Our customers in process chemistry run small syntheses in pairs and need heat data before they scale up. We want an automated parallel lab reactor with two zones and heat flow calorimetry, for a fume hood.

1. Two independent zones, each for a 100 mL glass vessel: 57 mm outside, 90 mm from flange face to foot, flange 76 mm, cover with six 14/23 sockets.
2. Jacket temperature from -40 to 180 °C. The lab supplies coolant at 20 to -10 °C and 2 bar in 8 mm hose. Its flow must be visible and adjustable.
3. Stirring in both zones at 50 to 1000 rpm. One vessel must also take slurries that ask 40 mN·m, with the stirrer's height adjustable by 14 mm without tools, and hold a vacuum of 100 mbar.
4. Heat flow calibrated in each vessel with a known electrical heat of about 10 W.
5. Contents visible from the front, hot or cold.
6. Operated by touch, without reaching across glassware.
7. No dew, spill or coolant may reach mains parts. Dry gas and inert gas are available in 4 mm tube.
8. A failed controller must not take a jacket above 200 °C.
9. At most 420 mm wide, 470 mm deep and 700 mm high, without cords and loose accessories. At most 22 kg.
10. One socket, 100 to 240 V, 10 A.
11. It must carry the lab's clamps, which grip 14 mm round bar. Nothing may stay bent after a backward push of 45 N at the top of that support, or 80 N near the top of any unit mounted at the rear.
12. 400 a year. This is a premium product: performance and finish come before cost, within reason.
13. We are a sheet-metal and machining shop. Tooling money covers two injection moulds, and our deburring drum takes only small pieces.

The designer's answer:

**Two wells behind one front**

A 52 mm bore holds 100 mL in 47 mm of height, so a metal well that surrounds the lowest 61 mm of glass covers the whole charge. Each well needs a view from the front, light from behind, and cooling. That suggests a square block: windows front and rear, cooling left and right, heaters in the corners.

With its cold plates and screws one core is 131 mm wide. Two fit side by side at 165 mm pitch in a 330 mm body, with 34 mm between them. One behind the other would hide the rear vessel. It would also add at least the 80 mm of a second block to a depth of 420 mm without the rear feet, which breaks the 470 mm limit.

The operator panel can't sit on the front. Only 119 mm lies between the windows, and the panel is 195 mm wide. Above the rear it would stand behind the glass. It becomes a loose wedge on a cord.

**Heat in and heat out by separate paths**

An oil jacket would need its own chiller, since the lab's coolant stops at -10 °C, and a fluid good from -40 to 180 °C. I use Peltier modules instead, two per zone, 50 x 50 mm, 24 V and 5 A each, on water-cooled plates. Reversing them to heat would put full current through them close to their 200 °C rating. Four 100 W cartridges heat the block instead, while the modules are switched open.

The idle modules still conduct. I estimate a loss at 180 °C of about 300 W with coolant at 20 °C and 350 W at -10 °C, which leaves 100 or 50 W of the 400 W. The last degrees will be slow with cold coolant.

The block is milled 6061, 72 x 80 x 64 mm, anodised. Its well is 57.4 mm, 0.2 mm clear of the glass all round. It stands on a PPS plate and four PPS posts.

Each copper cold plate has a 6 x 10 mm winding channel under a brazed 2 mm lid. Four screws with disc springs give 420 N each: 4 x 420 / 2500 mm² = 0.67 MPa on the module. The springs keep that force as the stack grows and shrinks. PPSU sleeves keep the hot screws off the cold copper.

**Stirring through the floor, and from above**

Under each well a flat 55 mN·m motor turns a steel yoke with two magnets. From magnet to stir bar there are 12 mm: air, PPS plate, a 3 mm aluminium floor and 2.5 mm of glass. I expect the bar to slip near 10 mN·m and water at 1000 rpm to ask about 3. That can't meet 40 mN·m, so the right vessel gets an overhead stirrer.

Its motor gives 59 mN·m directly, with no gear, and leaves 19 mN·m for the shaft seal. The impeller is wider than the neck, so the shaft goes in from below and must be joined above. Two flats on its end carry the torque in a slot of a PTFE chuck. At the 75 mN·m peak the slot bears 3 x 75 / (2 x 8.5 x 3.23²) = 1.3 MPa. A collet shut in the shaft's waist only holds it up.

The head slides on a spigot with five grooves 4 mm apart, and a sprung latch catches one. A screw in a keyway takes the motor's reaction, 75 / 7.4 = 10 N, and ends the travel at the top. In the lowest groove the hub clears the glass floor by 4.5 mm.

The neck piece is turned from PPS, the guide and sleeve from PPSU, and the shaft and impeller are 316. The seal's cup opens toward the air, so vacuum in the reactor closes its lips.

**Dew, spills and the mains**

A full-height stainless bulkhead splits the housing. Coolant stays in front of it; the supply, main board and zone boards sit behind. The brass coolant manifold stands 6 mm off that wall on polyamide spacers, so its cold doesn't make dew on the mains side. The unions leave by the step beside the rear body.

Dry gas enters the foot of each well, leaves by a bore at floor level, passes between inner and outer panes and holds the sealed front bay slightly above room pressure. It leaves by three 5 mm drains, which also pass spills. Inert gas has a circuit of its own, with a check valve and a needle valve for each reactor. The well rings are PTFE and float on sponge gaskets, because hot PTFE grows more than the block. The rear lid turns up against a sponge strip at its front, and a 6 mm sill guards the air outlet.

**Current, faults and leads**

Heating draws 16.7 A per zone and cooling 10 A. Both at once in two zones would exceed 53 A, so each zone board allows only one at a time. Two boards at 18.7 A and 2.5 A for the rest make 39.9 A, within a bought 42 A, 24 V supply.

A relay on each zone board feeds heaters and modules. Its coil runs through a 190 °C cut-out in the block, a 60 °C thermostat on a cold plate and a switch of the processor. Stirrers and sensors run on when it opens.

Looms cross the bulkhead in three sealed grommets. Sensor, stirrer, bus and heater plugs differ in keying, so none enters another's socket. A separate module at the rear switches and measures the two 10 W calibration heaters.

**Making 400 a year**

Sheet is laser-cut and bent: 1.5 mm 304 for tray, bulkhead and rear panel, 1.2 mm for covers, 4 mm for the outriggers. Large panels don't fit the drum, so those that a hand meets have their edges brushed. Blocks, manifolds and rod holders are milled, round pieces turned, sponge seals die-cut. The two moulds go to the touchscreen base and the rear module's case, whose hollow shapes would waste most of a milled billet.

Vessels, motors, Peltier modules, heaters, probes, supply, fan, display, flowmeter and fittings are bought.

**Order of assembly, and getting back in**

Each core is built complete with its drive. Feet and outriggers are screwed under the tray first. The bulkhead goes into the tray with manifold, supply and zone boards, then the cores are screwed down from below. Hoses are clamped while everything is open; then come shell, deck, well rings and tower. The rear panel follows, and the rear bay is wired through its open sides and top before the side covers and lid close it. Rods, flowmeter, module and glassware come last.

To reopen the mains bay, two screws beside the rear module come out. The lid slides back a few millimetres, off its seal, and lifts out in front of the module, which stays.

**Check against the brief**

1. Vessels: met at the stated 57 mm; glass more than 0.4 mm oversize won't enter the well, and at -40 °C the block takes 0.08 mm of that, so the glassmaker's tolerance must be known before release.
2. 180 °C: to be tested, with the thin reserve above, which point 10 cuts further. -40 °C: to be tested; my estimate reaches it only with coolant at -10 °C, so the buyer must say whether the lab can always supply that. Pressure: 0.2 x 6² / (2 x 2²) = 0.9 MPa in a cold plate's lid, against about 33 for annealed copper; joints and flowmeter are to be tested for leaks. Flow: met, by a 1 to 10 L/min meter with valve.
3. Speed: to be tested with real fluids. Torque: 59 mN·m at the motor, seal friction to be tested. Height: met, 16 mm. Vacuum: to be tested. Two O-rings alone hold the neck piece against the motor's reaction, an estimated 100 mN·m greased against 75, which is to be measured.
4. Calibration: missed. 24 V x 0.42 A = 10 W is right, but both heaters need a cut-off against running dry, because a bare hot sheath could ignite solvent vapour. How the cut-off senses this is to be worked out; the model doesn't have it, and the reactor can't be released without it. Dipping less than 25 mm would leave part of a heater's 25 mm heated tip in the gas, so the left one ends 2 mm above the stir bar and dips 33 mm into 100 mL. With less than about 85 mL the tip would stand out, so calibration needs at least that much, which the buyer hasn't agreed to yet. Whether all the heat reaches the liquid is to be tested. The right heater passes the blades by only 4.8 mm, so covers with badly leaning necks are rejected.
5. View: the liquid's body shows, but the slot ends 3 mm below the surface of a full 100 mL. To show the surface, slot, panes and frames must reach higher; whether it has to show is an open question to the buyer. Whether the outer pane stays free of dew at -40 °C is to be tested.
6. Touch panel in front: met for temperature and stirring. Missed for the inert gas: its needle valves are on the rear panel, behind the glassware, and must move to the front or a side.
7. Dry mains bay: separated by layout; dew and spills to be tested.
8. Overheating: the cut-out opens by 193 °C. With 4 K between places in the well, 3 K is left for overshoot, to be tested; if it takes more, the cut-out must open earlier.
9. Size: met, 380 x 450 x 622 mm with the outriggers of point 11. Mass: budget 18.4 kg, piece-by-piece estimate 20.0 kg, to be weighed.
10. Mains: 980 W is 9.8 A at 100 V with both zones heating. Every branch at its limit would pass 10 A: at 90 % efficiency 39.9 A x 24 V takes 10.6 A from a 100 V socket. The main board caps the joint heating power of the zones, at that efficiency by (958 - 900) / 2 = 29 W each; both then warm up more slowly, and the 50 W reserve at 180 °C falls to 21 W. That counts a power factor of 1; at 0.98 another 9 W per zone goes, and a slightly less efficient supply would use up the rest, so the capped draw and 180 °C in both zones are to be tested at 100 V.
11. Rod: 45 N x 407 mm / 269 mm³ = 68 MPa, well below the 205 MPa at which 316 yields. Module bracket: 80 N x 170 mm / 104 mm³ = 131 MPa at its cable hole, against about 190. The rear panel, which carries both, the tray's floor above the outriggers and the flowmeter's bracket are to be tested. The rod load makes 28 N·m about the bench, close to tipping an 18 kg instrument whose rear feet are under the tray. They stand on outriggers 90 mm further back, where the weight resists with 18.4 x 9.81 x 0.09 = 16 N·m more, a reserve of over half the load. With all 20 kg on the rear feet, an outrigger sees 98 N x 90 mm / 68 mm³ = 130 MPa at its screw hole, against about 205.
12. Cost: not costed; parts and hours at 400 a year must be priced before release.
13. Tooling: met, two moulds, and no large panel needs the drum.

design.py (build123d, millimetres) builds the pieces and their assembly, and ends with product, the parts list, where each made piece names the folder of its shop programs. Its other words: bodies: what moves as one, the first standing still; joins: how the copies of a body hold; joints: a tree, each at 0 in the pose drawn; after: joints that move first; holds_by: the pair that keeps a setting, or hand, or load; stops: copies that meet at the end of a range; springs: their two ends; cables: drawn only; order: each copy with the way it comes from, and how far; show: about six seconds of the product at work; beside: lies by the product; yearly: how many are made in a year; spec: the ratings, loads, sizes and flows of such a product; drives: what moves each axis. Part 1 of 4:

FILE: design.py
"""Two-zone benchtop synthesis reactor with heat flow calorimetry."""
import math

from build123d import *


# ---------------------------------------------------------------- housing
WIDTH, FRONT_DEPTH, DEPTH, REAR_WIDTH = 330, 248, 360, 276
COVER, CHASSIS, STRONG, CRADLE_T = 1.2, 1.5, 2, 3  # sheet thicknesses
PLAY = 0.2  # between sheets that slide over each other
EDGE_BREAK = 0.2  # brushed on the cut edges of the panels that a hand meets
FOOT_H, SHELL_Z, SEAM_Z, DECK_Z = 12, 20, 144, 178
PLINTH_Z, TOWER_Z, TOWER_Y = 188, 255, 197
LID_SEAM_Z, LID_Z, HOOD_Z = 222, 241, 262
HOOD_X, HOOD_Y = (-136, -94), 262
CORNER_R = 4  # inside the upright corners of shell and tower
RECESS_W, RECESS_Z, RECESS_Y = 270, 56, 4
BUTTON_X, BUTTON_Z = 115, 31
WINDOW_W, WINDOW_Z = 46, (105, 160)
WINDOW_BEZEL, WINDOW_BEZEL_Z, WINDOW_BEZEL_T = 70, (96, 168), 1.5  # its rim lies behind the shell
WELL_X, WELL_Y = 82.5, 58
DECK_SCREW_Y, DECK_SCREW_Z = (96, 189), 160
SKIRT_GAP_Y, SKIRT_GAP_H, TRAY_SIDE_Y = 200, 2, 231
TRAY_SIDE_Z, TRAY_FRONT_Z, TRAY_TAB_X = 32, 62, (60, 130)
RETURN_W = 20  # flanges that screws go through
SHELL_RETURN_X, SHELL_SCREW_X, SHELL_SCREW_Z = 139, 151, (76, 128)
SHELL_POST_X, SHELL_POST_D, SHELL_POST_H, SHELL_FOOT = 153, 7.1, 22, (20, 24)  # each side of the shell stands on a post beside its well
SIDE_SCREW_Y, SIDE_SCREW_Z, ANGLE_LEG, ANGLE_EDGE = 260, (76, 166), 18, 10
TOWER_SCREW_X, TOP_SCREW_Z, LID_SCREW_X = 122, 231, (-115, 10)  # both lid screws are clear of the module
PANEL_SCREW_X, PANEL_SCREW_Z = 100, 24
BULKHEAD_SCREW_X, BULKHEAD_SCREW_Y = (-145, -55, 55, 145), 235
FEET = [(-148, 20), (148, 20), (-110, 435), (110, 435)]
OUTRIGGER, OUTRIGGER_SCREW_Y = (30, 4), (265, 345)  # the rear feet stand behind the housing, so that a push at the rods doesn't tip it
TRAY_EARTH, PANEL_EARTH = (110, 290), (122, 46)
WASHER_H, LUG_H, NUT_H = 0.5, 0.8, 3.2  # on the earth studs
VENT_W, VENT_PITCH, REAR_VENTS = 4, 7, [(-52.5, 16, (20, 36)), (56, 10, (130, 156))]  # first slot, count and height
DRAIN_D, DRAIN_Y = 5, (16, 205)  # one drain under the spout of each well and one under the hoses
UPSTAND_Z, SILL_H = 252, 6  # the lid's front edge is turned up, and a sill closes the foot of the hood's mouth
LID_SEAL_T, LID_SEAL_GAP = 5, 3.4
FRONT_SEAL_T, FRONT_SEAL_LEG, SIDE_SEAL_T, SEAL_W, CORNER_PLUG, CROWD = 4, 10, 6, 12, 10, 0.5  # sponge that closes the cold bay, and how far its edges are crowded
SOCKET_Y, PURGE_X, STIRRER_X, SENSOR_X, BUS_Z = 220, 36, 61, 86, 203
SIDES = (-1, 1)

HALF, REAR_HALF = WIDTH / 2, REAR_WIDTH / 2
FLOOR_Z = FOOT_H + CHASSIS
BULKHEAD_REAR = FRONT_DEPTH - COVER
BULKHEAD_FRONT = BULKHEAD_REAR - CHASSIS
PANEL_OUT = DEPTH - COVER
PANEL_IN = PANEL_OUT - CHASSIS

# Holes: clearance for screws, and seats of self-clinching parts
CLEAR = {2: 2.4, 3: 3.4, 4: 4.5}
PITCH = {2: 0.4, 2.5: 0.45, 3: 0.5, 4: 0.7, 5: 0.8, 6: 1, 8: 1, 10: 1, 12: 1, 14: 1, 18: 1}
CLINCH = {3: 4.2, 4: 5.4}
SOCKET_HOLE, SOCKET_FLATS, BUTTON_HOLE = 10.2, 9, 16.2
LOOM_HOLE, CORD_HOLE, LEAD_HOLE = 22, 15, 8
# Push-pull connectors: poles, angle between the two keys, diameter of the plug. No plug enters a socket of another kind
CONNECTORS = {"Sensor": (4, 30, 9.5), "Stirrer": (8, 60, 12), "Bus": (5, 90, 11), "Heater": (2, 135, 11)}

# ---------------------------------------------------------------- coolant: all of it stays in front of the bulkhead
MANIFOLD, MANIFOLD_Z, MANIFOLD_PORTS, MANIFOLD_SCREWS, GALLERY_Z = (56, 42, 20), 40, (24, 24), 40, 7
MANIFOLD_GAP, MANIFOLD_RELIEF = 6, (6, 11)  # it stands off on plastic spacers and long free screws, so that no dew forms on the wall of the mains bay
UNION_X, UNION, UNION_THREAD, UNION_NOTCH_Z = -150, (14, 20), 9, 66  # the unions leave by the step beside the rear body
HOSE_D, HOSE_BORE, HOSE_R, HOSE_TURN, BARB_HEX, BARB_L, BARB_BORE = 12, 8, 36, 55, 5, 16, 5.5

# ---------------------------------------------------------------- dry bay
SUPPLY, SUPPLY_Z, SUPPLY_EARS, SUPPLY_SCREWS = (170, 85, 43), 100, (200, 28), (186, 16)
LOOM_X, LOOM_Z, TOWER_LOOM_Z = 102, 128, 200
BOARD_T, STANDOFF_H, BOARD_INSET = 1.6, 10, 4.5
ZONE_BOARD, ZONE_BOARD_X, ZONE_BOARD_Z = (104, 90), 64, 191
MAIN_BOARD, MAIN_BOARD_AT = (150, 86), (-30, 188)
FAN_AT, FAN, FAN_HOLES = (-85, 90), (80, 25), 71.5
INLET_AT, INLET_CUT, INLET_HOLES, INLET_DEPTH = (95, 64), (28, 47), 38, 30
DATA_X, DATA_CUT, DATA_HOLES, DATA_DEPTH, PORT_Z, CAN_X = (18, 64), (17, 16), 28, 24, 114, (108, -22)
PURGE_BLOCK, PURGE_AT, GAS_INLETS_AT, GAS_VALVES_AT = (52, 34, 16), (0, 85), [(48, 72), (48, 96)], [(-16, 48), (16, 48)]
PURGE_PITCH, PURGE_GALLERY_Y, PURGE_GALLERY_Z, PURGE_SCREWS = 11, 9, 6.5, [(-18, 0), (18, 0)]
# Where the leads land on each board
ZONE_PLUGS = {"supply": (-34, -34), "heaters": (-16, -35), "guard": (-48, 13), "peltier": (22, -36),
              "magnet": (-26, 39), "overhead": (30, 39), "bus": (47, 24), "light": (47, 10)}
MAIN_PLUGS = {"supply": (-58, -33), "zone 1": (-44, -37), "zone 2": (-29, -37), "module": (-14, -37), "terminal": (14, -37), "spare": (29, -37),
              "button": (46, -37), "inhibit": (58, -37), "fan": (-69, -20), "usb": (-14, 37), "ethernet": (-50, 22),
              "jacket 1": (13, 37), "contents 1": (28, 37), "jacket 2": (43, 37), "contents 2": (58, 37)}
MODULE_PLUGS = {"bus": (0, -44), "heater 1": (-18, 12), "heater 2": (22, 12)}

# ---------------------------------------------------------------- thermal core, z = 0 under the jacket block
CORE_Z = 107
BLOCK_W, BLOCK_D, BLOCK_H = 72, 80, 64
WELL_D, WELL_FLOOR = 57.4, 3
SLOT_W, SLOT_H, SLOT_R, SLOT_Z = 15, 37, 4, 31
WAY_X, WAY_Z, WAY_D, WAY_DEPTH, WAY_HOLE = 19, 5, 4.2, 22, 9.5  # two ways level with the well's floor: dry gas enters by the rear one, and leaves with any liquid by the front one
POCKET_X, POCKET_Y, HEATER_X, HEATER_Y = 16, 33, 30, 17  # a heater in each corner, beside the modules that draw its heat: the well is even within 4 K at 180 C
SENSOR_AT, CUTOUT_AT = (-POCKET_X, POCKET_Y), (POCKET_X, -POCKET_Y)
HEATER_D, HEATER_L, SENSOR_D, SENSOR_L, CUTOUT_D, CUTOUT_L = 6.5, 50, 4, 30, 6.5, 25
HEATER_LEAD_D, LEAD_PAST_POST, LEAD_PITCH = 1.8, 7, 4  # the cartridges' leads are AWG 20 in PTFE, and run side by side outside the posts
POSTS, POST_D, POST_H, CORE_PLATE_T = (60, 52), 10, 24, 5
PELTIER, PELTIER_T, PELTIER_Z, COLLAR_T = 50, 4, 32, 6
PLATE_H, PLATE_T, LID_T, PLATE_SCREWS, PLATE_HOLE = 62, 14, 2, (64, 50), 6.1
CHANNEL_W, CHANNEL_DEPTH, CHANNEL_PITCH, CHANNEL_TURN, CHANNEL_END = 6, 10, 10, 26, 22
PORT_Y = 1.5 * CHANNEL_PITCH
SLEEVE_FLANGE, DISCS_H = 2, 3.4
THERMOSTAT_AT, THERMOSTAT_D, THERMOSTAT_H = (0, -PLATE_H / 2, 8), 16, 12
M3_THREAD, M3_DRILL, M4_THREAD, M4_DRILL, PORT_THREAD, PORT_DRILL = 9.5, 11.5, 11.5, 14, 8, 11
FIXING_THREAD, FIXING_DRILL = 8, 10
FRAME_W, FRAME_H, FRAME_T, FRAME_DROP = 64, 66, 9, 5
FRAME_SCREW_X, FRAME_SCREW_Y, LIGHT_SCREW_Y = 27, -14, 4
PANE, PANE_POCKET, GASKET_T = (25, 47, 3), (27, 49, 6.4), 4
LIGHT_BOARD, LIGHT_GAP = (64, 24), 22  # the gap keeps the board off the hot frame
RING_D, RING_H, RING_SPIGOT, RING_BORE, RING_SCREW_R = 86, 9, 75, 57.6, 34
RING_GROOVE_R, RING_GROOVE_W, RING_GROOVE_DEPTH, RING_GAP = 40, 4, 2, 0.8
DECK_HOLE = 77  # the deck may lie 1 to any side and 0.4 higher or lower, and still seals
# Shoulder screws seat on the block. The ring floats on a sponge gasket, which seals its face and lifts it against their heads with about 35 N each
SHOULDER, SHOULDER_THREAD, SHOULDER_HEAD = (4, 12), 7, (7, 3)
RING_GASKET_T, RING_FOOT, RING_PLAY = 3, 2, 0.8  # hot PTFE grows more than the block
WIPER, WIPER_Z, WIPER_SEAT = (56, 2.5), 7.5, (60.6, 3.4)  # a sponge ring in the ring's bore closes the well round the vessel
HEAD_BORE, HEAD_DEPTH = 6.2, 4  # counterbores for M3 cap screws
PAD = (112, 100, 8)
BRIDGE_W, BRIDGE_D, BRIDGE_SCREWS = 90, 64, (110, 40)
BRIDGE_TOP = -CORE_PLATE_T - POST_H
DRIVE_SCREW_R, DRIVE_PILOT = 11, 16
YOKE_Z, YOKE_D, YOKE_T, YOKE_HUB_D, YOKE_HUB_H = -27, 50, 5, 14, 8
MAGNET_D, MAGNET_H, MAGNET_R, MAGNET_SEAT = 20, 10, 14, 2.5  # one north up, the other south up
MOTOR_SHAFT, SHAFT_FLAT = 4, 1.5

# ---------------------------------------------------------------- glassware, z = 0 between the flanges
VESSEL_D, VESSEL_BORE, VESSEL_H, FLANGE_D = 57, 52, 90, 76
FLANGE_Z = CORE_Z + WELL_FLOOR + VESSEL_H
CONE_BIG, CONE_SMALL, CONE_L = 14.5, 12.2, 23  # ISO 383 cone 14/23
CENTRE_MOUTH, PORT_WAIST, PORT_WAIST_Z, PORT_TILT, PORT_L, PORTS = 89, 19.5, -35, 12, 93, 5  # a heater passes the blades by 4.8 or more at every height
COVER_TURN, CLAMP_TURN = (151, -17), (-68, -42)
CLAMP_R, CLAMP_STEP, CLAMP_PADS = 41.5, 36, 9
HEATER_OUT, PROBE_OUT, PROBE_KINK = (128, 124), 9, 15  # the left heater and probe end just over the stir bar
ADAPTER_TOP, ADAPTER_SEAT, NUT_Z, NUT_TOP, NUT_ROOF = 49, 44, 41, 56, 53

# ---------------------------------------------------------------- overhead stirrer, z = 0 at the mouth of the centre port
HEAD_Z, HEAD_TURN = FLANGE_Z + CENTRE_MOUTH, 14
SHAFT_D, SHAFT_L, SHAFT_TOP = 8, 258, 86
TANG_T, TANG_D, TANG_L = 4, 7.6, 8.7  # two flats on the shaft's end stand in a slot of the chuck and carry the torque
HUB_D, HUB_H, IMPELLER_D, BLADE_W, BLADE_PITCH = 12, 10, 25, 9, 45
GUIDE_Z, GUIDE_D, SPIGOT_D, SPIGOT_TOP, SEAL_Z = 10, 26, 16, 64, 23
SLEEVE_Z, SLEEVE_TOP, SLEEVE_D = 35, 104, 29
LATCH_Z, LATCH_W, LATCH_TRAVEL, LATCH_TAB = 37, 19.8, 2.1, (10, 16)
GROOVE_D, GROOVE_W, GROOVE_PITCH, POSITIONS = 13.2, 1.5, 4, 5
LIFT = GROOVE_PITCH * (POSITIONS - 1)
KEY_Z, KEY_TURN, KEY_R, KEY_D, SPRING_Z, SPRING_SEAT, SPRING_HOLE = 44, -120, 6.8, 2.5, 47, 9.5, 4.3
SIGHT_TURN, SIGHT_W, SIGHT_Z = -60, 15, (66, 97)
FACET_DEPTH, FACET_Z = 1.2, 40  # a long flat runs down from the window
REAR_SIGHT_TOP = 90  # a second window, opposite, lets finger and thumb pinch the nut
MOTOR_D, FLANGE_FOOT, MOTOR_Z, MOTOR_L, FLANGE_ROOF = 22, 98, 131, 56, 124
MOTOR_SCREW_R, MOTOR_PILOT = 8, 10
CAP_Z, CAP_TOP, CAP_D, CAP_LEAD_Z, CAP_LEAD_TURN, CAP_HOLE = 167, 196, 24, 191, 150, 6
CAP_SEAM = (CAP_TOP - 2, CAP_TOP - 1.5)
BACK_TURN, FLANGE_SCREW_Z, COUPLING_SCREW_Z, CHUCK_SCREW_Z = SIGHT_TURN + 180, 101, 119, 91.5
TAB_X = SLEEVE_D / 2 + LATCH_TRAVEL

# ---------------------------------------------------------------- rods, flowmeter, module, touchscreen
ROD_D, ROD_L, HOLDER, HOLDER_Z, HOLDER_H, ROD_Y = 14, 600, 28, 19, 190, 355
ROD_X = REAR_HALF + HOLDER / 2
HOLDER_POCKET, HOLDER_FLOOR, HOLDER_HEAD, KNOB_Z = (20, 23), 7, 27, 176
HOLDER_SEAM, HOLDER_SEAM_Z = 2, 187  # a slit across the front of the head
ROD_SEAT, ROD_DRAIN = 2.5, 6  # the rod stands in a blind, drained bore
HOLDER_SCREW_Y, HOLDER_SCREW_Z = -6, (31, 146)
BRACKET_SCREW_X, BRACKET_SCREW_Z = 6, (141, 155)
METER, METER_X, METER_Z, METER_PORT_Z, METER_SCREW_Z = (30, 33, 168), 198, 28, (15, 156), (46, 126)
BRACKET_WEB_X, BRACKET_BAND, BRACKET_TOP = 179, (79, 149), 218
MODULE, MODULE_AT, MODULE_WALL, DRAFT = (120, 170, 40), (84, 410, 253), 2.5, 1
MODULE_BOSSES, MODULE_BOARD, MODULE_BOARD_Y = (94, 144), (90, 100), 10
MODULE_SOCKET_X, MODULE_SOCKET_Z, LAMP_PITCH, LAMP_Y = (-18, 31), 21, 25, 48
MODULE_SCREWS, CRADLE_W, CRADLE_SCREW_X, CRADLE_SCREW_Z, CRADLE_EDGE, DRIVER_HOLE = (60, 134), 84, 20, (180, 212), 8, 10
TERMINAL_AT, TERMINAL_SLOPE, TERMINAL_RIM_Z = (-7, -68.5), 14.5, 32
BEZEL, BEZEL_RIM, SCREEN, DISPLAY = (195, 137, 11), 4, (152, 91), (165, 103, 7)
TERMINAL_FOOT, TERMINAL_WALL, TERMINAL_STEP_Z, TERMINAL_CORD_Z, CORD_D = 3, 2.5, 18, 11.5, 3.2
TERMINAL_BOSSES = [(x, y) for x in (-60, 60) for y in (-55, 55)]
TERMINAL_FEET = [(x, y) for x in (-77, 77) for y in (-54, 40)]
COVER_T, SCREW_SEAT = 1.5, 4.5

X, Y, Z = Vector(1, 0, 0), Vector(0, 1, 0), Vector(0, 0, 1)
STANDING = (Align.CENTER, Align.CENTER, Align.MIN)


# ================================================================ sketches and features
def corners(points):
    """Each corner (x, y) or (x, y, radius) of a closed outline as its arc: start, middle, end."""
    out = []
    for before, p, after in zip([points[-1], *points], points, [*points[1:], points[0]]):
        c, r = Vector(*p[:2]), p[2] if len(p) > 2 else 0
        a, b = (Vector(*before[:2]) - c).normalized(), (Vector(*after[:2]) - c).normalized()
        half = math.radians(a.get_angle(b)) / 2
        out.append((c + a * (r / math.tan(half)), c + (a + b).normalized() * (r / math.sin(half) - r), c + b * (r / math.tan(half))) if r else (c, c, c))
    return out


def sketch(points, plane=Plane.XY):
    """A face inside corners (x, y) or (x, y, radius), facing the way of its plane."""
    arcs, edges = corners(points), []
    for (a, m, b), (following, _, _) in zip(arcs, [*arcs[1:], arcs[0]]):
        if (a - b).length > 1e-6:
            edges.append(Edge.make_three_point_arc(a, m, b))
        if (b - following).length > 1e-6:
            edges.append(Edge.make_line(b, following))
    face = Face(Wire(edges))
    return plane * (face if face.normal_at().Z > 0 else -face)


def span(x0, x1, y0, y1, r=0):
    return [(x0, y0, r), (x1, y0, r), (x1, y1, r), (x0, y1, r)]


def rect(w, h, r=0, x=0, y=0):
    return span(x - w / 2, x + w / 2, y - h / 2, y + h / 2, r)


def mirrored(half):
    """A whole outline from its right half."""
    return [*half, *[(-p[0], *p[1:]) for p in half[::-1]]]


def strip(line, t):
    """The section of a bent sheet along its middle line; a third number is the inside radius of that bend."""
    sides = []
    for side in SIDES:
        edge = []
        for k, p in enumerate(line):
            c = Vector(*p[:2])
            a = (c - Vector(*line[k - 1][:2])).normalized() if k else None
            b = (Vector(*line[k + 1][:2]) - c).normalized() if k + 1 < len(line) else a
            a = b if a is None else a
            turn = a.cross(b).Z
            q = c + Z.cross(a + b) * (side * t / 2 / (1 + a.dot(b)))
            edge.append((q.X, q.Y, ((p[2] if len(p) > 2 else t) + t * (turn * side < 0)) if abs(turn) > 1e-6 else 0))
        sides.append(edge)
    return sides[0] + sides[1][::-1]


def grid(w, h, x=0, y=0):
    return [(x + i * w / 2, y + j * h / 2) for j in SIDES for i in SIDES]


def circle_of(r, count, first=0):
    return [(r * math.cos(a), r * math.sin(a)) for a in (math.radians(first + 360 * k / count) for k in range(count))]


def radial(turn):
    return Vector(*circle_of(1, 1, turn)[0])


def level(z):
    return Plane.XY.offset(z)


def front(y):
    """Sketched as x, z; it faces -y."""
    return Plane.XZ.offset(-y)


def side(x):
    """Sketched as y, z; it faces +x."""
    return Plane.YZ.offset(x)


def at(point, way=Z, across=None):
    return Plane(Vector(point), x_dir=across, z_dir=way).location


def pad(points, plane, amount, mode=Mode.ADD, taper=0):
    extrude(sketch(points, plane), amount, mode=mode, taper=taper)


def cut(points, plane, amount):
    pad(points, plane, amount, Mode.SUBTRACT)


def turned(profile, mode=Mode.ADD):
    """Revolves corners (radius, z) about z."""
    revolve(sketch(profile, Plane.XZ), Axis.Z, mode=mode)


def pins(points, way, d, length, mode=Mode.ADD):
    with Locations(*[at(p, way) for p in points]):
        Cylinder(d / 2, length, align=STANDING, mode=mode)


def holes(points, way, d, depth):
    pins(points, way, d, depth, Mode.SUBTRACT)


def tapped(points, way, d, thread, drill=None):
    holes(points, way, d, thread)
    if drill:
        holes(points, way, d - PITCH[d], drill)


def socket_holes(places, t):
    """Round with two flats, so that a socket can't turn."""
    with BuildSketch() as hole:
        Circle(SOCKET_HOLE / 2)
        Rectangle(SOCKET_FLATS + PLAY, SOCKET_HOLE, mode=Mode.INTERSECT)
    for place in places:
        extrude(place * hole.face(), t, dir=-axis_of(place), mode=Mode.SUBTRACT)


def flange(a, b, inward, up, height, t, ears=(0, 0)):
    """A bend and its wall on the outer corner line from a to b; ears lengthen the wall past the bend."""
    a, b = Vector(a), Vector(b)
    along, slant, c = (b - a).normalized(), (inward + up).normalized(), a + (inward + up) * 2 * t
    bend = Wire([Edge.make_three_point_arc(c - up * 2 * t, c - slant * 2 * t, c - inward * 2 * t), Edge.make_line(c - inward * 2 * t, c - inward * t),
                 Edge.make_three_point_arc(c - inward * t, c - slant * t, c - up * t), Edge.make_line(c - up * t, c - up * 2 * t)])
    extrude(Face(bend), (b - a).length, dir=along)
    a, b = a - along * ears[0], b + along * ears[1]
    extrude(Face(Wire.make_polygon([a + up * 2 * t, b + up * 2 * t, b + up * height, a + up * height])), t, dir=inward)


def break_edges(sheet, t, size):
    """Chamfers the cut edges of a panel on both faces; round holes, the inside of a corner seam and the roots of bend reliefs stay as cut. Size 0 leaves the panel as it comes off the brake."""
    if not size:
        return
    rims = ShapeList(f for f in sheet.faces() if 2 * f.area < t * sum(e.length for e in f.edges()))
    butts = [f for f in rims.filter_by(GeomType.PLANE) if sheet.part.is_inside(f.center() + f.normal_at() * 2 * PLAY)]
    hidden = {butt.edges().filter_by(Axis.Z).sort_by_distance(sheet.part.center())[0] for butt in butts}
    skins, cut_edges = sheet.faces() - rims, set(rims.edges()) - hidden
    bend_lines = skins.filter_by(GeomType.CYLINDER).edges().filter_by(GeomType.LINE)

    def in_relief(edge):
        return any(abs((edge % 0).dot(line % 0)) > 0.999 and (edge @ u - line @ v).length < 0.01 for line in bend_lines for u in (0, 1) for v in (0, 1))

    chamfer([e for e in skins.edges() if e in cut_edges and not e.is_closed and not in_relief(e)], size)


def on_level(points, z):
    return [(x, y, z) for x, y in points]


def on_front(points, y):
    return [(x, y, z) for x, z in points]


def board_holes(size, x=0, y=0):
    """One in each corner; a long board has two more halfway."""
    w, h = size[0] - 2 * BOARD_INSET, size[1] - 2 * BOARD_INSET
    return grid(w, h, x, y) + [(x, y + s * h / 2) for s in SIDES if w > 120]


# ================================================================ hole patterns that two pieces share
BRIDGE_HOLES = [p for s in SIDES for p in grid(*BRIDGE_SCREWS, s * WELL_X, WELL_Y)]
BULKHEAD_HOLES = [(x, BULKHEAD_SCREW_Y) for x in BULKHEAD_SCREW_X]
OUTRIGGER_HOLES = [(x, y) for x, _ in FEET[2:] for y in OUTRIGGER_SCREW_Y]
SHELL_HOLES = [(s * SHELL_SCREW_X, z) for s in SIDES for z in SHELL_SCREW_Z]
SHELL_POSTS = [(s * SHELL_POST_X, WELL_Y) for s in SIDES]
DRAINS = [*[(s * WELL_X - WAY_X, DRAIN_Y[0]) for s in SIDES], (0, DRAIN_Y[1])]
TOWER_HOLES = [(s * TOWER_SCREW_X, TOP_SCREW_Z) for s in SIDES]
LID_HOLES = [(x, TOP_SCREW_Z) for x in LID_SCREW_X]
PANEL_HOLES = [(s * PANEL_SCREW_X, PANEL_SCREW_Z) for s in SIDES]
SUPPLY_HOLES = grid(*SUPPLY_SCREWS, 0, SUPPLY_Z)
ZONE_HOLES = [p for s in SIDES for p in board_holes(ZONE_BOARD, s * ZONE_BOARD_X, ZONE_BOARD_Z)]
MAIN_HOLES = board_holes(MAIN_BOARD, *MAIN_BOARD_AT)
LOOM_HOLES = [(-LOOM_X, LOOM_Z), (LOOM_X, LOOM_Z), (0, TOWER_LOOM_Z)]
UNION_HOLES = [(UNION_X, MANIFOLD_Z + s * MANIFOLD_PORTS[1] / 2) for s in SIDES]
MANIFOLD_HOLES = [(s * MANIFOLD_SCREWS / 2, MANIFOLD_Z) for s in SIDES]
PURGE_HOLES = [(PURGE_AT[0] + x, PURGE_AT[1] + y) for x, y in PURGE_SCREWS]
CAN_HOLES = [(x, PORT_Z) for x in CAN_X]
FAN_SCREWS = grid(FAN_HOLES, FAN_HOLES, *FAN_AT)
SOCKET_SCREWS = [(INLET_AT[0] + s * INLET_HOLES / 2, INLET_AT[1]) for s in SIDES] + [(x + s * DATA_HOLES / 2, PORT_Z) for x in DATA_X for s in SIDES]
CRADLE_HOLES = [(MODULE_AT[0] + s * CRADLE_SCREW_X, z) for s in SIDES for z in CRADLE_SCREW_Z]
HOLDER_HOLES = [(ROD_Y + HOLDER_SCREW_Y, HOLDER_Z + z) for z in HOLDER_SCREW_Z]
BRACKET_HOLES = [(ROD_X + BRACKET_SCREW_X, HOLDER_Z + z) for z in BRACKET_SCREW_Z] + [(METER_X, METER_Z + z) for z in METER_SCREW_Z]
TOWER_SOCKETS = [(s * x, SOCKET_Y) for s in SIDES for x in (SENSOR_X, STIRRER_X)]
TOWER_COUPLINGS = [(s * PURGE_X, SOCKET_Y) for s in SIDES]
RING_SCREWS = circle_of(RING_SCREW_R, 4, 45)
DRIVE_SCREWS = circle_of(DRIVE_SCREW_R, 3, 90)
MOTOR_SCREWS = circle_of(MOTOR_SCREW_R, 3, BACK_TURN + 60)
PURGE_PORTS = [(k * PURGE_PITCH, s * PURGE_GALLERY_Y) for s in SIDES for k in (-1, 0, 1)]
HEATERS_AT = grid(2 * HEATER_X, 2 * HEATER_Y)


# ================================================================ sheet metal of the housing, in the product's frame
def make_tray():
    t, r = CHASSIS, 2 * CHASSIS
    wide, narrow = HALF - COVER - PLAY, REAR_HALF - COVER - PLAY
    with BuildPart() as tray:
        pad(mirrored([(wide - r, RECESS_Y + r), (wide - r, BULKHEAD_REAR), (narrow - r, BULKHEAD_REAR, 1), (narrow - r, PANEL_IN - r)]), level(FOOT_H), t)
        flange((r + t - wide, RECESS_Y, FOOT_H), (wide - r - t, RECESS_Y, FOOT_H), Y, Z, TRAY_FRONT_Z - FOOT_H, t, (r, r))
        for s in SIDES:
            flange((s * wide, RECESS_Y + r + t, FOOT_H), (s * wide, TRAY_SIDE_Y, FOOT_H), X * -s, Z, TRAY_SIDE_Z - FOOT_H, t, (r - PLAY, 0))
            flange((s * narrow, FRONT_DEPTH + r, FOOT_H), (s * narrow, PANEL_IN - r - t, FOOT_H), X * -s, Z, TRAY_SIDE_Z - FOOT_H, t)
            flange((s * TRAY_TAB_X[0], PANEL_IN, FOOT_H), (s * TRAY_TAB_X[1], PANEL_IN, FOOT_H), -Y, Z, TRAY_SIDE_Z - FOOT_H, t)
        holes(on_level(BRIDGE_HOLES + BULKHEAD_HOLES, FOOT_H), Z, CLEAR[4], t)
        holes(on_level(FEET[:2] + OUTRIGGER_HOLES, FOOT_H), Z, CLINCH[4], t)
        holes(on_level([TRAY_EARTH], FOOT_H), Z, 4, t)
        holes(on_front(PANEL_HOLES, PANEL_IN), -Y, CLINCH[4], t)
        holes([(BUTTON_X, RECESS_Y, BUTTON_Z)], Y, BUTTON_HOLE, t)
        holes(on_level(SHELL_POSTS, FOOT_H), Z, SHELL_POST_D, t)
        holes(on_level(DRAINS, FOOT_H), Z, DRAIN_D, t)
    return tray.part


def make_outrigger():
    """The same on both sides; x = 0 is its middle."""
    (w, t), foot_y = OUTRIGGER, FEET[-1][1]
    with BuildPart() as outrigger:
        pad(span(-w / 2, w / 2, OUTRIGGER_SCREW_Y[0] - 10, foot_y + 10, 6), level(FOOT_H), -t)
        holes([(0, y, FOOT_H) for y in OUTRIGGER_SCREW_Y], -Z, CLEAR[4], t)
        tapped([(0, foot_y, FOOT_H)], -Z, 4, t)
    return outrigger.part


def make_bulkhead():
    t, wide, narrow, step = CHASSIS, HALF - 2 * COVER - PLAY, REAR_HALF - COVER - PLAY, DECK_Z - 2 * COVER - PLAY
    with BuildPart() as wall:
        pad(mirrored([(wide, FLOOR_Z + 2 * t), (wide, step, 2), (narrow, step, 1), (narrow, LID_Z - COVER, 3)]), front(BULKHEAD_REAR), t)
        flange((7 - HALF, BULKHEAD_REAR, FLOOR_Z), (HALF - 7, BULKHEAD_REAR, FLOOR_Z), Z, -Y, RETURN_W, t)
        holes(on_level(BULKHEAD_HOLES, FLOOR_Z), Z, CLINCH[4], t)
        for points, d in ((SHELL_HOLES + SUPPLY_HOLES, CLINCH[4]), (TOWER_HOLES + MANIFOLD_HOLES, CLEAR[4]), (ZONE_HOLES, CLINCH[3]), (LOOM_HOLES, LOOM_HOLE), (UNION_HOLES, SOCKET_HOLE)):
            holes(on_front(points, BULKHEAD_FRONT), Y, d, t)
    return wall.part


def make_shell(edge=EDGE_BREAK):
    t, x, y = COVER, HALF - COVER / 2, FRONT_DEPTH - COVER / 2
    with BuildPart() as shell:
        pad(strip(mirrored([(SHELL_RETURN_X, y), (x, y), (x, t / 2, CORNER_R)]), t), level(SHELL_Z), SEAM_Z - SHELL_Z)
        cut(span(-RECESS_W / 2, RECESS_W / 2, 0, RECESS_Z, 0.6), front(t), t)
        for s in SIDES:
            cut(span(s * WELL_X - WINDOW_W / 2, s * WELL_X + WINDOW_W / 2, *WINDOW_Z, 0.6), front(t), t)
        holes(on_front(SHELL_HOLES, BULKHEAD_REAR), Y, CLEAR[4], t)
        cut(span(-HALF, -SHELL_RETURN_X, FRONT_DEPTH - 2 * t, FRONT_DEPTH), level(SHELL_Z), UNION_NOTCH_Z - SHELL_Z)
        break_edges(shell, t, edge)
    return shell.part


def make_shell_foot():
    """The origin lies under its screw; x runs outward."""
    t, (w, h) = CHASSIS, SHELL_FOOT
    wall = HALF - COVER - SHELL_POST_X - t / 2
    with BuildPart() as foot:
        pad(strip([(-SHELL_POST_D, t / 2), (wall, t / 2), (wall, h)], t), front(w / 2), w)
        holes([(0, 0, 0)], Z, CLEAR[4], t)
    return foot.part


def make_window_bezel():
    """z = 0 lies on the inside of the shell, which takes up its heat; the origin is the middle of the lit slot."""
    with BuildPart() as bezel:
        pad(span(-WINDOW_BEZEL / 2, WINDOW_BEZEL / 2, *[z - CORE_Z - SLOT_Z for z in WINDOW_BEZEL_Z], 3), Plane.XY, WINDOW_BEZEL_T)
        cut(rect(SLOT_W + 2, SLOT_H, SLOT_R), Plane.XY, WINDOW_BEZEL_T)
    return bezel.part


STRAP = (DECK_SCREW_Y[1] - DECK_SCREW_Y[0] + 24, 46)


def make_deck_strap():
    with BuildPart() as strap:
        pad(span(-STRAP[0] / 2, STRAP[0] / 2, 10 - STRAP[1], 10, 3), Plane.XY, CHASSIS)
        holes([(s * (DECK_SCREW_Y[1] - DECK_SCREW_Y[0]) / 2, 0, 0) for s in SIDES], Z, CLINCH[4], CHASSIS)
    return strap.part


def make_deck(edge=EDGE_BREAK):
    t, r, skirt, notch = COVER, 2 * COVER, DECK_Z - SEAM_Z, REAR_HALF + PLAY
    with BuildPart() as deck:  # open corners
        pad(mirrored([(HALF - r, r), (HALF - r, FRONT_DEPTH), (notch, FRONT_DEPTH), (notch, BULKHEAD_FRONT - PLAY)]), level(DECK_Z), -t)
        flange((r + t - HALF, 0, DECK_Z), (HALF - r - t, 0, DECK_Z), Y, -Z, skirt, t, (r - PLAY, r - PLAY))
        for s in SIDES:
            flange((s * HALF, r + t, DECK_Z), (s * HALF, FRONT_DEPTH, DECK_Z), X * -s, -Z, skirt, t, (r + t, 0))
            cut(span(s * WELL_X - WINDOW_W / 2, s * WELL_X + WINDOW_W / 2, *WINDOW_Z, 0.6), front(t), t)
            cut(span(SKIRT_GAP_Y, FRONT_DEPTH - 4, SEAM_Z - SKIRT_GAP_H, SEAM_Z + SKIRT_GAP_H), side(s * HALF), -s * t)
            holes([(s * HALF, y, DECK_SCREW_Z) for y in DECK_SCREW_Y], X * -s, CLEAR[4], t)
        holes([(s * WELL_X, WELL_Y, DECK_Z) for s in SIDES], -Z, DECK_HOLE, t)
        break_edges(deck, t, edge)
    return deck.part


def tower_section():
    x = REAR_HALF - COVER / 2
    return strip(mirrored([(x, BULKHEAD_FRONT - PLAY), (x, TOWER_Y + COVER / 2, CORNER_R)]), COVER)


def make_plinth():
    with BuildPart() as plinth:
        pad(tower_section(), level(DECK_Z), PLINTH_Z - DECK_Z)
    return plinth.part


def make_tower_wall(edge=EDGE_BREAK):
    with BuildPart() as wall:
        pad(tower_section(), level(PLINTH_Z), TOWER_Z - PLINTH_Z)
        socket_holes([SPARE_BUS], COVER)
        break_edges(wall, COVER, edge)
    return wall.part


def make_tower_cap():
    t, x = COVER, REAR_HALF - COVER
    with BuildPart() as cap:
        pad(mirrored([(x, TOWER_Y + t, CORNER_R), (x, BULKHEAD_FRONT - 2 * t)]), level(TOWER_Z), -t)
        flange((-x, BULKHEAD_FRONT, TOWER_Z), (x, BULKHEAD_FRONT, TOWER_Z), -Y, -Z, TOWER_Z - TOP_SCREW_Z + 10, t)
        socket_holes([Pos(p) for p in on_level(TOWER_SOCKETS, TOWER_Z)], t)
        holes(on_level(TOWER_COUPLINGS, TOWER_Z), -Z, SOCKET_HOLE, t)
        holes(on_front(TOWER_HOLES, BULKHEAD_FRONT), -Y, CLINCH[4], t)
    return cap.part


def make_side_cover(edge=EDGE_BREAK):
    """The same on both sides; x = 0 is its middle."""
    t = COVER
    with BuildPart() as cover:
        pad(span(BULKHEAD_REAR, PANEL_OUT, SHELL_Z, LID_SEAM_Z, 0.6), side(-t / 2), t)
        holes([(-t / 2, y, z) for y, z in HOLDER_HOLES], X, CLEAR[4], t)
        holes([(-t / 2, SIDE_SCREW_Y, z) for z in SIDE_SCREW_Z], X, CLEAR[4], t)
        break_edges(cover, t, edge)
    return cover.part


ANGLE_MIDDLE = sum(SIDE_SCREW_Z) / 2


def make_cover_angle():
    """The right one; turned over, it is the left one. z = 0 at its middle."""
    t, x, h = CHASSIS, REAR_HALF - COVER, SIDE_SCREW_Z[1] - ANGLE_MIDDLE + ANGLE_EDGE
    with BuildPart() as angle:
        pad(strip([(x - ANGLE_LEG, BULKHEAD_REAR + t / 2), (x - t / 2, BULKHEAD_REAR + t / 2), (x - t / 2, SIDE_SCREW_Y + ANGLE_EDGE)], t), level(-h), 2 * h)
        holes([(x, SIDE_SCREW_Y, z - ANGLE_MIDDLE) for z in SIDE_SCREW_Z], -X, CLINCH[4], t)
    return angle.part


def make_rear_panel(edge=EDGE_BREAK):
    t, r, x, top = CHASSIS, 2 * CHASSIS, REAR_HALF - COVER, LID_Z - 2 * COVER - PLAY
    with BuildPart() as panel:
        pad(span(r - x, x - r, FLOOR_Z + t, top), front(PANEL_OUT), t)
        for s in SIDES:
            flange((s * x, PANEL_OUT, TRAY_SIDE_Z + 2), (s * x, PANEL_OUT, top), X * -s, -Y, RETURN_W, t)
            holes([(s * x, y, z) for y, z in HOLDER_HOLES], X * -s, CLINCH[4], t)
        for points, d in ((PANEL_HOLES + PURGE_HOLES + FAN_SCREWS, CLEAR[4]), (LID_HOLES + CRADLE_HOLES, CLINCH[4]), (MAIN_HOLES + SOCKET_SCREWS, CLINCH[3]),
                          (GAS_INLETS_AT + GAS_VALVES_AT, SOCKET_HOLE), ([PANEL_EARTH], 4)):
            holes(on_front(points, PANEL_IN), Y, d, t)
        socket_holes([rear(*p) for p in CAN_HOLES], t)
        for first, count, height in REAR_VENTS:
            for k in range(count):
                cut(span(first + k * VENT_PITCH - VENT_W / 2, first + k * VENT_PITCH + VENT_W / 2, *height, VENT_W / 2), front(PANEL_OUT), t)
        cut(rect(*INLET_CUT, 2, *INLET_AT), front(PANEL_OUT), t)
        for data_x in DATA_X:
            cut(rect(*DATA_CUT, 1, data_x, PORT_Z), front(PANEL_OUT), t)
        for k in range(-4, 5):  # the fan's grille
            cut(rect(2 * round(math.sqrt(38**2 - (k * VENT_PITCH) ** 2)), VENT_W, VENT_W / 2, FAN_AT[0], FAN_AT[1] + k * VENT_PITCH), front(PANEL_OUT), t)
        break_edges(panel, t, edge)
    return panel.part


UPSTAND_X, UPSTAND_Y = REAR_HALF - 3 * COVER, BULKHEAD_FRONT + LID_SEAL_GAP


def make_rear_lid(edge=EDGE_BREAK):
    t, r, skirt, start = COVER, 2 * COVER, LID_Z - LID_SEAM_Z, UPSTAND_Y + 3 * COVER
    with BuildPart() as lid:  # the two rear corners are welded shut
        pad(span(r - REAR_HALF, REAR_HALF - r, UPSTAND_Y + r, DEPTH - r), level(LID_Z), -t)
        flange((-UPSTAND_X, UPSTAND_Y, LID_Z - t), (UPSTAND_X, UPSTAND_Y, LID_Z - t), Y, Z, UPSTAND_Z - LID_Z + t, t)  # it squeezes a seal on the tower's back
        flange((r + t - REAR_HALF, DEPTH, LID_Z), (REAR_HALF - r - t, DEPTH, LID_Z), -Y, -Z, skirt, t, (r - PLAY, r - PLAY))
        for s in SIDES:
            flange((s * REAR_HALF, start, LID_Z), (s * REAR_HALF, DEPTH - r - t, LID_Z), X * -s, -Z, skirt, t, (start - BULKHEAD_FRONT - PLAY, r + t))
        holes(on_front(LID_HOLES, DEPTH), -Y, CLEAR[4], t)
        for k in range(11):  # vents under the hood
            cut(rect(28, VENT_W, VENT_W / 2, sum(HOOD_X) / 2, HOOD_Y + 10 + k * VENT_PITCH), level(LID_Z), -t)
        break_edges(lid, t, edge)
    return lid.part


def make_hood():
    t, r, (x0, x1), h = COVER, 2 * COVER, HOOD_X, HOOD_Z - LID_Z
    with BuildPart() as hood:
        pad(span(x0 + r, x1 - r, HOOD_Y + r, DEPTH - r), level(HOOD_Z), -t)
        flange((x0 + r + t, HOOD_Y, HOOD_Z), (x1 - r - t, HOOD_Y, HOOD_Z), Y, -Z, h, t, (r - PLAY, r - PLAY))
        for x, inward in ((x0, X), (x1, -X)):
            flange((x, HOOD_Y + r + t, HOOD_Z), (x, DEPTH - r, HOOD_Z), inward, -Z, h, t, (r + t, 0))
    return hood.part


def make_hood_sill():
    """Welded tight to lid and hood, it keeps a spill from the vents."""
    with BuildPart() as sill:
        pad(span(HOOD_X[0] + COVER, HOOD_X[1] - COVER, LID_Z, LID_Z + SILL_H), front(DEPTH - 2 * COVER), COVER)
    return sill.part


INSIDE_X, TRAY_INSIDE_X, SIDE_SEAL_Y = HALF - COVER, HALF - COVER - PLAY - CHASSIS, TRAY_SIDE_Y - 2


def make_front_seal():
    """Sketched as x, z. It sticks to the tray's front, round the recess, and the shell squeezes it by 30 %."""
    with BuildPart() as seal:
        pad(span(-TRAY_INSIDE_X, TRAY_INSIDE_X, SHELL_Z, TRAY_FRONT_Z), Plane.XY, FRONT_SEAL_T)
        cut(span(FRONT_SEAL_LEG - TRAY_INSIDE_X, TRAY_INSIDE_X - FRONT_SEAL_LEG, 0, RECESS_Z + CROWD, 3), Plane.XY, FRONT_SEAL_T)
    return seal.part


def make_side_seal():
    """Sketched as y, z. It sticks inside the shell and is crowded into the rear corner from tray to deck; its arm backs the slot in the skirt."""
    slot = SEAM_Z + SKIRT_GAP_H / 2
    with BuildPart() as seal:
        pad(span(SIDE_SEAL_Y, BULKHEAD_FRONT + 2 * CROWD, FLOOR_Z - 2 * CROWD, DECK_Z - COVER + CROWD), Plane.XY, SIDE_SEAL_T)
        pad(span((sum(DECK_SCREW_Y) + STRAP[0]) / 2 - CROWD, SIDE_SEAL_Y, slot - SEAL_W / 2, slot + SEAL_W / 2), Plane.XY, SIDE_SEAL_T)
    return seal.part


def make_flowmeter_bracket():
    t, band_y, back_y = STRONG, ROD_Y - HOLDER / 2 - STRONG / 2, ROD_Y + HOLDER / 2 + STRONG / 2
    root, edge, ear = BRACKET_WEB_X + 1.5 * t, METER_X + METER[0] / 2, BRACKET_BAND[1] + 4
    with BuildPart() as bracket:
        pad(strip([(REAR_HALF, band_y), (BRACKET_WEB_X, band_y), (BRACKET_WEB_X, back_y), (edge, back_y)], t), level(BRACKET_BAND[0]), BRACKET_BAND[1] - BRACKET_BAND[0])
        pad([(root, METER_Z, 2), (edge, METER_Z, 2), (edge, METER_Z + METER[2], 2), (edge - 10, METER_Z + METER[2], 1), (edge - 10, BRACKET_TOP, 1),
             (ROD_X - 1, BRACKET_TOP, 1), (ROD_X - 1, ear, 2), (root, ear, 1)], front(back_y + t / 2), t)
        holes(on_front(BRACKET_HOLES, back_y - t / 2), Y, CLEAR[4], t)
        holes([(METER_X, back_y - t / 2, METER_Z + z) for z in METER_PORT_Z], Y, 13, t)
    return bracket.part


CRADLE_WAY = Vector(MODULE_AT) - Vector(0, COVER + MODULE_SOCKET_Z, MODULE[1] / 2 + 2 * CRADLE_T + PLAY)


def make_module_bracket():
    t, (x, y, z) = CRADLE_T, MODULE_AT
    floor = CRADLE_WAY.Z + t / 2
    with BuildPart() as bracket:
        pad(strip([(PANEL_OUT + t / 2, CRADLE_SCREW_Z[1] + CRADLE_EDGE), (PANEL_OUT + t / 2, floor), (y + t / 2, floor), (y + t / 2, z + MODULE_SCREWS[1] / 2 + CRADLE_EDGE)], t),
            side(x - CRADLE_W / 2), CRADLE_W)
        holes(on_front(CRADLE_HOLES, PANEL_OUT) + on_front(grid(*MODULE_SCREWS, x, z), y), Y, CLEAR[4], t)
        holes(on_front(CRADLE_HOLES, y), Y, DRIVER_HOLE, t)  # a straight driver reaches the screws in the rear panel
        holes([CRADLE_WAY], Z, CORD_HOLE, t)
    return bracket.part


# ================================================================ thermal core
def make_core_bridge():
    t, x = CHASSIS, BRIDGE_W / 2 - CHASSIS / 2
    foot = FLOOR_Z - CORE_Z
    with BuildPart() as bridge:
        pad(strip(mirrored([(BRIDGE_SCREWS[0] / 2 + 8, foot + t / 2), (x, foot + t / 2), (x, BRIDGE_TOP - t / 2)]), t), front(BRIDGE_D / 2), BRIDGE_D)
        holes(on_level(grid(*BRIDGE_SCREWS), foot), Z, CLINCH[4], t)
        holes(on_level(grid(*POSTS), BRIDGE_TOP), -Z, CLEAR[4], t)
        holes(on_level(DRIVE_SCREWS, BRIDGE_TOP), -Z, CLEAR[3], t)
        holes([(0, 0, BRIDGE_TOP)], -Z, DRIVE_PILOT + 0.3, t)
    return bridge.part


def plate_screws(s):
    return [(s * BLOCK_W / 2, y, z) for y, z in grid(*PLATE_SCREWS, 0, PELTIER_Z)]


def frame_screws(s):
    return [(k * FRAME_SCREW_X, s * BLOCK_D / 2, SLOT_Z + FRAME_SCREW_Y) for k in SIDES]


WELL_DRAIN, WELL_GAS = [(s * WAY_X, s * BLOCK_D / 2, WAY_Z) for s in SIDES]


def make_jacket_block():
    with BuildPart() as block:
        pad(rect(BLOCK_W, BLOCK_D), Plane.XY, BLOCK_H)
        turned([(0, WELL_FLOOR), (WELL_D / 2, WELL_FLOOR), (WELL_D / 2, BLOCK_H - 0.5), (WELL_D / 2 + 0.5, BLOCK_H), (0, BLOCK_H)], Mode.SUBTRACT)
        cut(rect(SLOT_W, SLOT_H, SLOT_R, 0, SLOT_Z), front(BLOCK_D / 2), BLOCK_D)
        holes([WELL_DRAIN], Y, WAY_D, WAY_DEPTH)
        tapped([WELL_GAS], -Y, 5, FITTING_THREAD, WAY_DEPTH)
        holes(on_level(HEATERS_AT, 0), Z, HEATER_D, HEATER_L + 0.5)
        holes(on_level(HEATERS_AT, 0), Z, HEATER_D - 0.2, HEATER_L + 1.5)
        holes(on_level([SENSOR_AT], 0), Z, SENSOR_D + 0.1, SENSOR_L + 0.5)
        holes(on_level([CUTOUT_AT], 0), Z, CUTOUT_D + 0.1, CUTOUT_L + 0.5)
        tapped(on_level(grid(*POSTS), 0), Z, 4, M4_THREAD, M4_DRILL)
        tapped(on_level(RING_SCREWS, BLOCK_H), -Z, 3, M3_THREAD, M3_DRILL)
        for s in SIDES:
            tapped(plate_screws(s), X * -s, 4, M4_THREAD, M4_DRILL)
            tapped(frame_screws(s), Y * -s, 3, M3_THREAD, M3_DRILL)
    return block.part


LEAD_WAYS, LEAD_WAY_D = [*HEATERS_AT, CUTOUT_AT], 5


def make_core_plate():
    with BuildPart() as plate:
        pad(rect(BLOCK_W, BLOCK_D, 3), Plane.XY, -CORE_PLATE_T)
        holes(on_level(grid(*POSTS), 0), -Z, CLEAR[4], CORE_PLATE_T)
        holes(on_level(LEAD_WAYS, 0), -Z, LEAD_WAY_D, CORE_PLATE_T)
        holes(on_level([SENSOR_AT], 0), -Z, CLEAR[3], CORE_PLATE_T)
    return plate.part

POST_OUT = [(POST_D / 2 - 0.3, POST_H), (POST_D / 2, POST_H - 0.3), (POST_D / 2, 0)]


def make_core_post():
    with BuildPart() as post:
        turned([(CLEAR[4] / 2, POST_H), *POST_OUT, (CLEAR[4] / 2, 0)])
    return post.part


CHANNEL = [(CHANNEL_END, -PORT_Y), (-CHANNEL_TURN, -PORT_Y), (-CHANNEL_TURN, -PORT_Y / 3), (CHANNEL_TURN, -PORT_Y / 3),
           (CHANNEL_TURN, PORT_Y / 3), (-CHANNEL_TURN, PORT_Y / 3), (-CHANNEL_TURN, PORT_Y), (CHANNEL_END, PORT_Y)]
PLATE_PORTS = [(BLOCK_D / 2, s * PORT_Y, PLATE_T / 2) for s in SIDES]
CHANNEL_R = 4.5


def make_cold_plate():
    with BuildPart() as plate:
        pad(rect(BLOCK_D, PLATE_H), Plane.XY, PLATE_T)
        cut(strip([(*p, CHANNEL_R - CHANNEL_W / 2) for p in CHANNEL], CHANNEL_W), level(PLATE_T), -CHANNEL_DEPTH)
        holes(on_level([CHANNEL[0], CHANNEL[-1]], PLATE_T), -Z, CHANNEL_W, CHANNEL_DEPTH)
        tapped(PLATE_PORTS, -X, 10, PORT_THREAD, PORT_DRILL)
        holes(PLATE_PORTS, -X, CHANNEL_W - 0.5, BLOCK_D / 2 - CHANNEL_END)
        holes(on_level(grid(*PLATE_SCREWS), 0), Z, PLATE_HOLE, PLATE_T)
        tapped([THERMOSTAT_AT], Y, 4, FIXING_THREAD, FIXING_DRILL)
    return plate.part


def make_cold_plate_lid():
    with BuildPart() as lid:
        pad(rect(BLOCK_D, PLATE_H, 1), Plane.XY, LID_T)
        holes(on_level(grid(*PLATE_SCREWS), 0), Z, PLATE_HOLE + 0.2, LID_T)
    return lid.part


SLEEVE_OUT = [(2.6, -PLATE_T), (2.9, 0.3 - PLATE_T), (2.9, 0), (4.5, 0), (4.5, SLEEVE_FLANGE)]
SLEEVE_BORE = 4.2


def make_screw_sleeve():
    with BuildPart() as sleeve:
        turned([(SLEEVE_BORE / 2, -PLATE_T), *SLEEVE_OUT, (SLEEVE_BORE / 2, SLEEVE_FLANGE)])
    return sleeve.part


def make_foam_collar():
    with BuildPart() as collar:
        pad(rect(BLOCK_D, BLOCK_H, 1), Plane.XY, COLLAR_T)
        cut(rect(PELTIER, PELTIER), Plane.XY, COLLAR_T)
        cut(span(0, BLOCK_D, -2.5, 2.5), Plane.XY, COLLAR_T)  # way for the leads
        holes(on_level(grid(*PLATE_SCREWS), 0), Z, CLEAR[4], COLLAR_T)
    return collar.part


def make_foam_pad():
    with BuildPart() as foam:
        pad(rect(*PAD[:2], 6), Plane.XY, PAD[2])
        holes([(0, 0, 0)], Z, RING_SPIGOT - 2, PAD[2])  # it grips the well ring
    return foam.part


FRAME_OUTLINE = rect(FRAME_W, FRAME_H, 2, 0, -FRAME_DROP)
FRAME_HOLES = [(s * FRAME_SCREW_X, FRAME_SCREW_Y, FRAME_T) for s in SIDES]
LIGHT_HOLES = [(s * FRAME_SCREW_X, LIGHT_SCREW_Y, FRAME_T) for s in SIDES]
FRAME_WAY = (-WAY_X, WAY_Z - SLOT_Z, FRAME_T)  # the spout of the drain in front, and room for the gas fitting behind


def make_window_frame():
    """z = 0 lies on the block; the origin is the middle of the lit slot."""
    with BuildPart() as frame:
        pad(FRAME_OUTLINE, Plane.XY, FRAME_T)
        cut(rect(SLOT_W, SLOT_H, SLOT_R), Plane.XY, FRAME_T)
        cut(rect(*PANE_POCKET[:2], 3.5), Plane.XY, PANE_POCKET[2])
        holes(FRAME_HOLES, -Z, CLEAR[3], FRAME_T)
        holes(FRAME_HOLES, -Z, HEAD_BORE, HEAD_DEPTH)
        tapped(LIGHT_HOLES, -Z, 3, FRAME_T)
        holes([FRAME_WAY], -Z, WAY_HOLE, FRAME_T)
    return frame.part


def make_window_gasket():
    with BuildPart() as gasket:
        pad(rect(*PANE_POCKET[:2], 3.5), Plane.XY, GASKET_T)
        cut(rect(SLOT_W + 1, SLOT_H + 1, SLOT_R), Plane.XY, GASKET_T)
    return gasket.part


RING_UNDER, RING_TOP = DECK_Z - CORE_Z - BLOCK_H + RING_GAP, DECK_Z - CORE_Z - BLOCK_H + RING_H
RING_OUT = [(RING_SPIGOT / 2 - 0.3, RING_FOOT), (RING_SPIGOT / 2, RING_FOOT + 0.3), (RING_SPIGOT / 2, RING_UNDER), (RING_D / 2, RING_UNDER), (RING_D / 2, RING_TOP - 0.8), (RING_D / 2 - 0.8, RING_TOP)]
RING_IN = [(RING_BORE / 2 + 0.6, RING_TOP), (RING_BORE / 2, RING_TOP - 0.6), (RING_BORE / 2, RING_FOOT)]
RING_HOLE, RING_HEAD_BORE, RING_HEAD_DEPTH = SHOULDER[0] + RING_PLAY, SHOULDER_HEAD[0] + RING_PLAY, RING_TOP - SHOULDER[1]


def make_well_ring():
    """z = 0 is the top of the block."""
    with BuildPart() as ring:
        turned(RING_OUT + RING_IN)
        turned(span(RING_GROOVE_R - RING_GROOVE_W / 2, RING_GROOVE_R + RING_GROOVE_W / 2, RING_UNDER, RING_UNDER + RING_GROOVE_DEPTH), Mode.SUBTRACT)
        turned(rect(WIPER_SEAT[0] - VESSEL_D, WIPER_SEAT[1], 0, VESSEL_D / 2, WIPER_Z), Mode.SUBTRACT)
        holes(on_level(RING_SCREWS, RING_TOP), -Z, RING_HOLE, RING_TOP)
        holes(on_level(RING_SCREWS, RING_TOP), -Z, RING_HEAD_BORE, RING_HEAD_DEPTH)
    return ring.part


def make_ring_gasket():
    with BuildPart() as gasket:
        turned(span(WELL_D / 2 + 0.5, RING_SPIGOT / 2 + 0.5, 0, RING_GASKET_T))
        holes(on_level(RING_SCREWS, 0), Z, SHOULDER[0] - 0.2, RING_GASKET_T)  # it grips the screws' shoulders
    return gasket.part


YOKE_TOP = YOKE_HUB_H + YOKE_T
YOKE_OUT = [(YOKE_HUB_D / 2 - 0.4, 0), (YOKE_HUB_D / 2, 0.4), (YOKE_HUB_D / 2, YOKE_HUB_H), (YOKE_D / 2 - 0.4, YOKE_HUB_H), (YOKE_D / 2, YOKE_HUB_H + 0.4), (YOKE_D / 2, YOKE_TOP)]


def make_yoke():
    with BuildPart() as yoke:
        turned([(MOTOR_SHAFT / 2, 0.3), (MOTOR_SHAFT / 2 + 0.3, 0), *YOKE_OUT, (MOTOR_SHAFT / 2, YOKE_TOP)])
        holes(on_level(circle_of(MAGNET_R, 2), YOKE_TOP), -Z, MAGNET_D + 0.1, MAGNET_SEAT)
        tapped([(0, YOKE_HUB_D / 2, YOKE_HUB_H / 2)], -Y, 3, YOKE_HUB_D / 2)
    return yoke.part


PLUG_THREAD, GALLERY_DEPTH = 7, 46
MANIFOLD_OUTLETS = on_level(grid(*MANIFOLD_PORTS), MANIFOLD[2])
MANIFOLD_GALLERIES = [(-MANIFOLD[0] / 2, s * MANIFOLD_PORTS[1] / 2, GALLERY_Z) for s in SIDES]
MANIFOLD_FIXINGS = [(s * MANIFOLD_SCREWS / 2, 0, 0) for s in SIDES]


def make_coolant_manifold():
    """z = 0 lies on the spacers. The lower gallery feeds, the upper one returns."""
    with BuildPart() as block:
        pad(rect(*MANIFOLD[:2]), Plane.XY, MANIFOLD[2])
        tapped(MANIFOLD_GALLERIES, X, 10, PORT_THREAD, GALLERY_DEPTH)
        tapped(MANIFOLD_OUTLETS, -Z, 10, PORT_THREAD, PORT_DRILL + 1)
        tapped(MANIFOLD_FIXINGS, Z, 4, MANIFOLD[2])
        holes(MANIFOLD_FIXINGS, Z, *MANIFOLD_RELIEF)
    return block.part


PURGE_GALLERIES = [(PURGE_BLOCK[0] / 2, s * PURGE_GALLERY_Y, PURGE_GALLERY_Z) for s in SIDES]
FITTING_THREAD, FITTING_DRILL = 5.5, 8.5


def make_purge_manifold():
    """Two galleries that never meet: the lower one for the reactors' inert gas, the upper one for the housing's dry gas."""
    with BuildPart() as block:
        pad(rect(*PURGE_BLOCK[:2]), Plane.XY, PURGE_BLOCK[2])
        tapped(PURGE_GALLERIES, -X, 8, PLUG_THREAD, GALLERY_DEPTH)
        tapped(on_level(PURGE_PORTS, PURGE_BLOCK[2]), -Z, 5, FITTING_THREAD, FITTING_DRILL)
        tapped(on_level(PURGE_SCREWS, 0), Z, 4, FIXING_THREAD, FIXING_DRILL)
    return block.part


# ================================================================ boards
BOARD_R, BOARD_HOLE = 2, 3.2
LIGHT_BOARD_HOLES = [(s * FRAME_SCREW_X, 0) for s in SIDES]
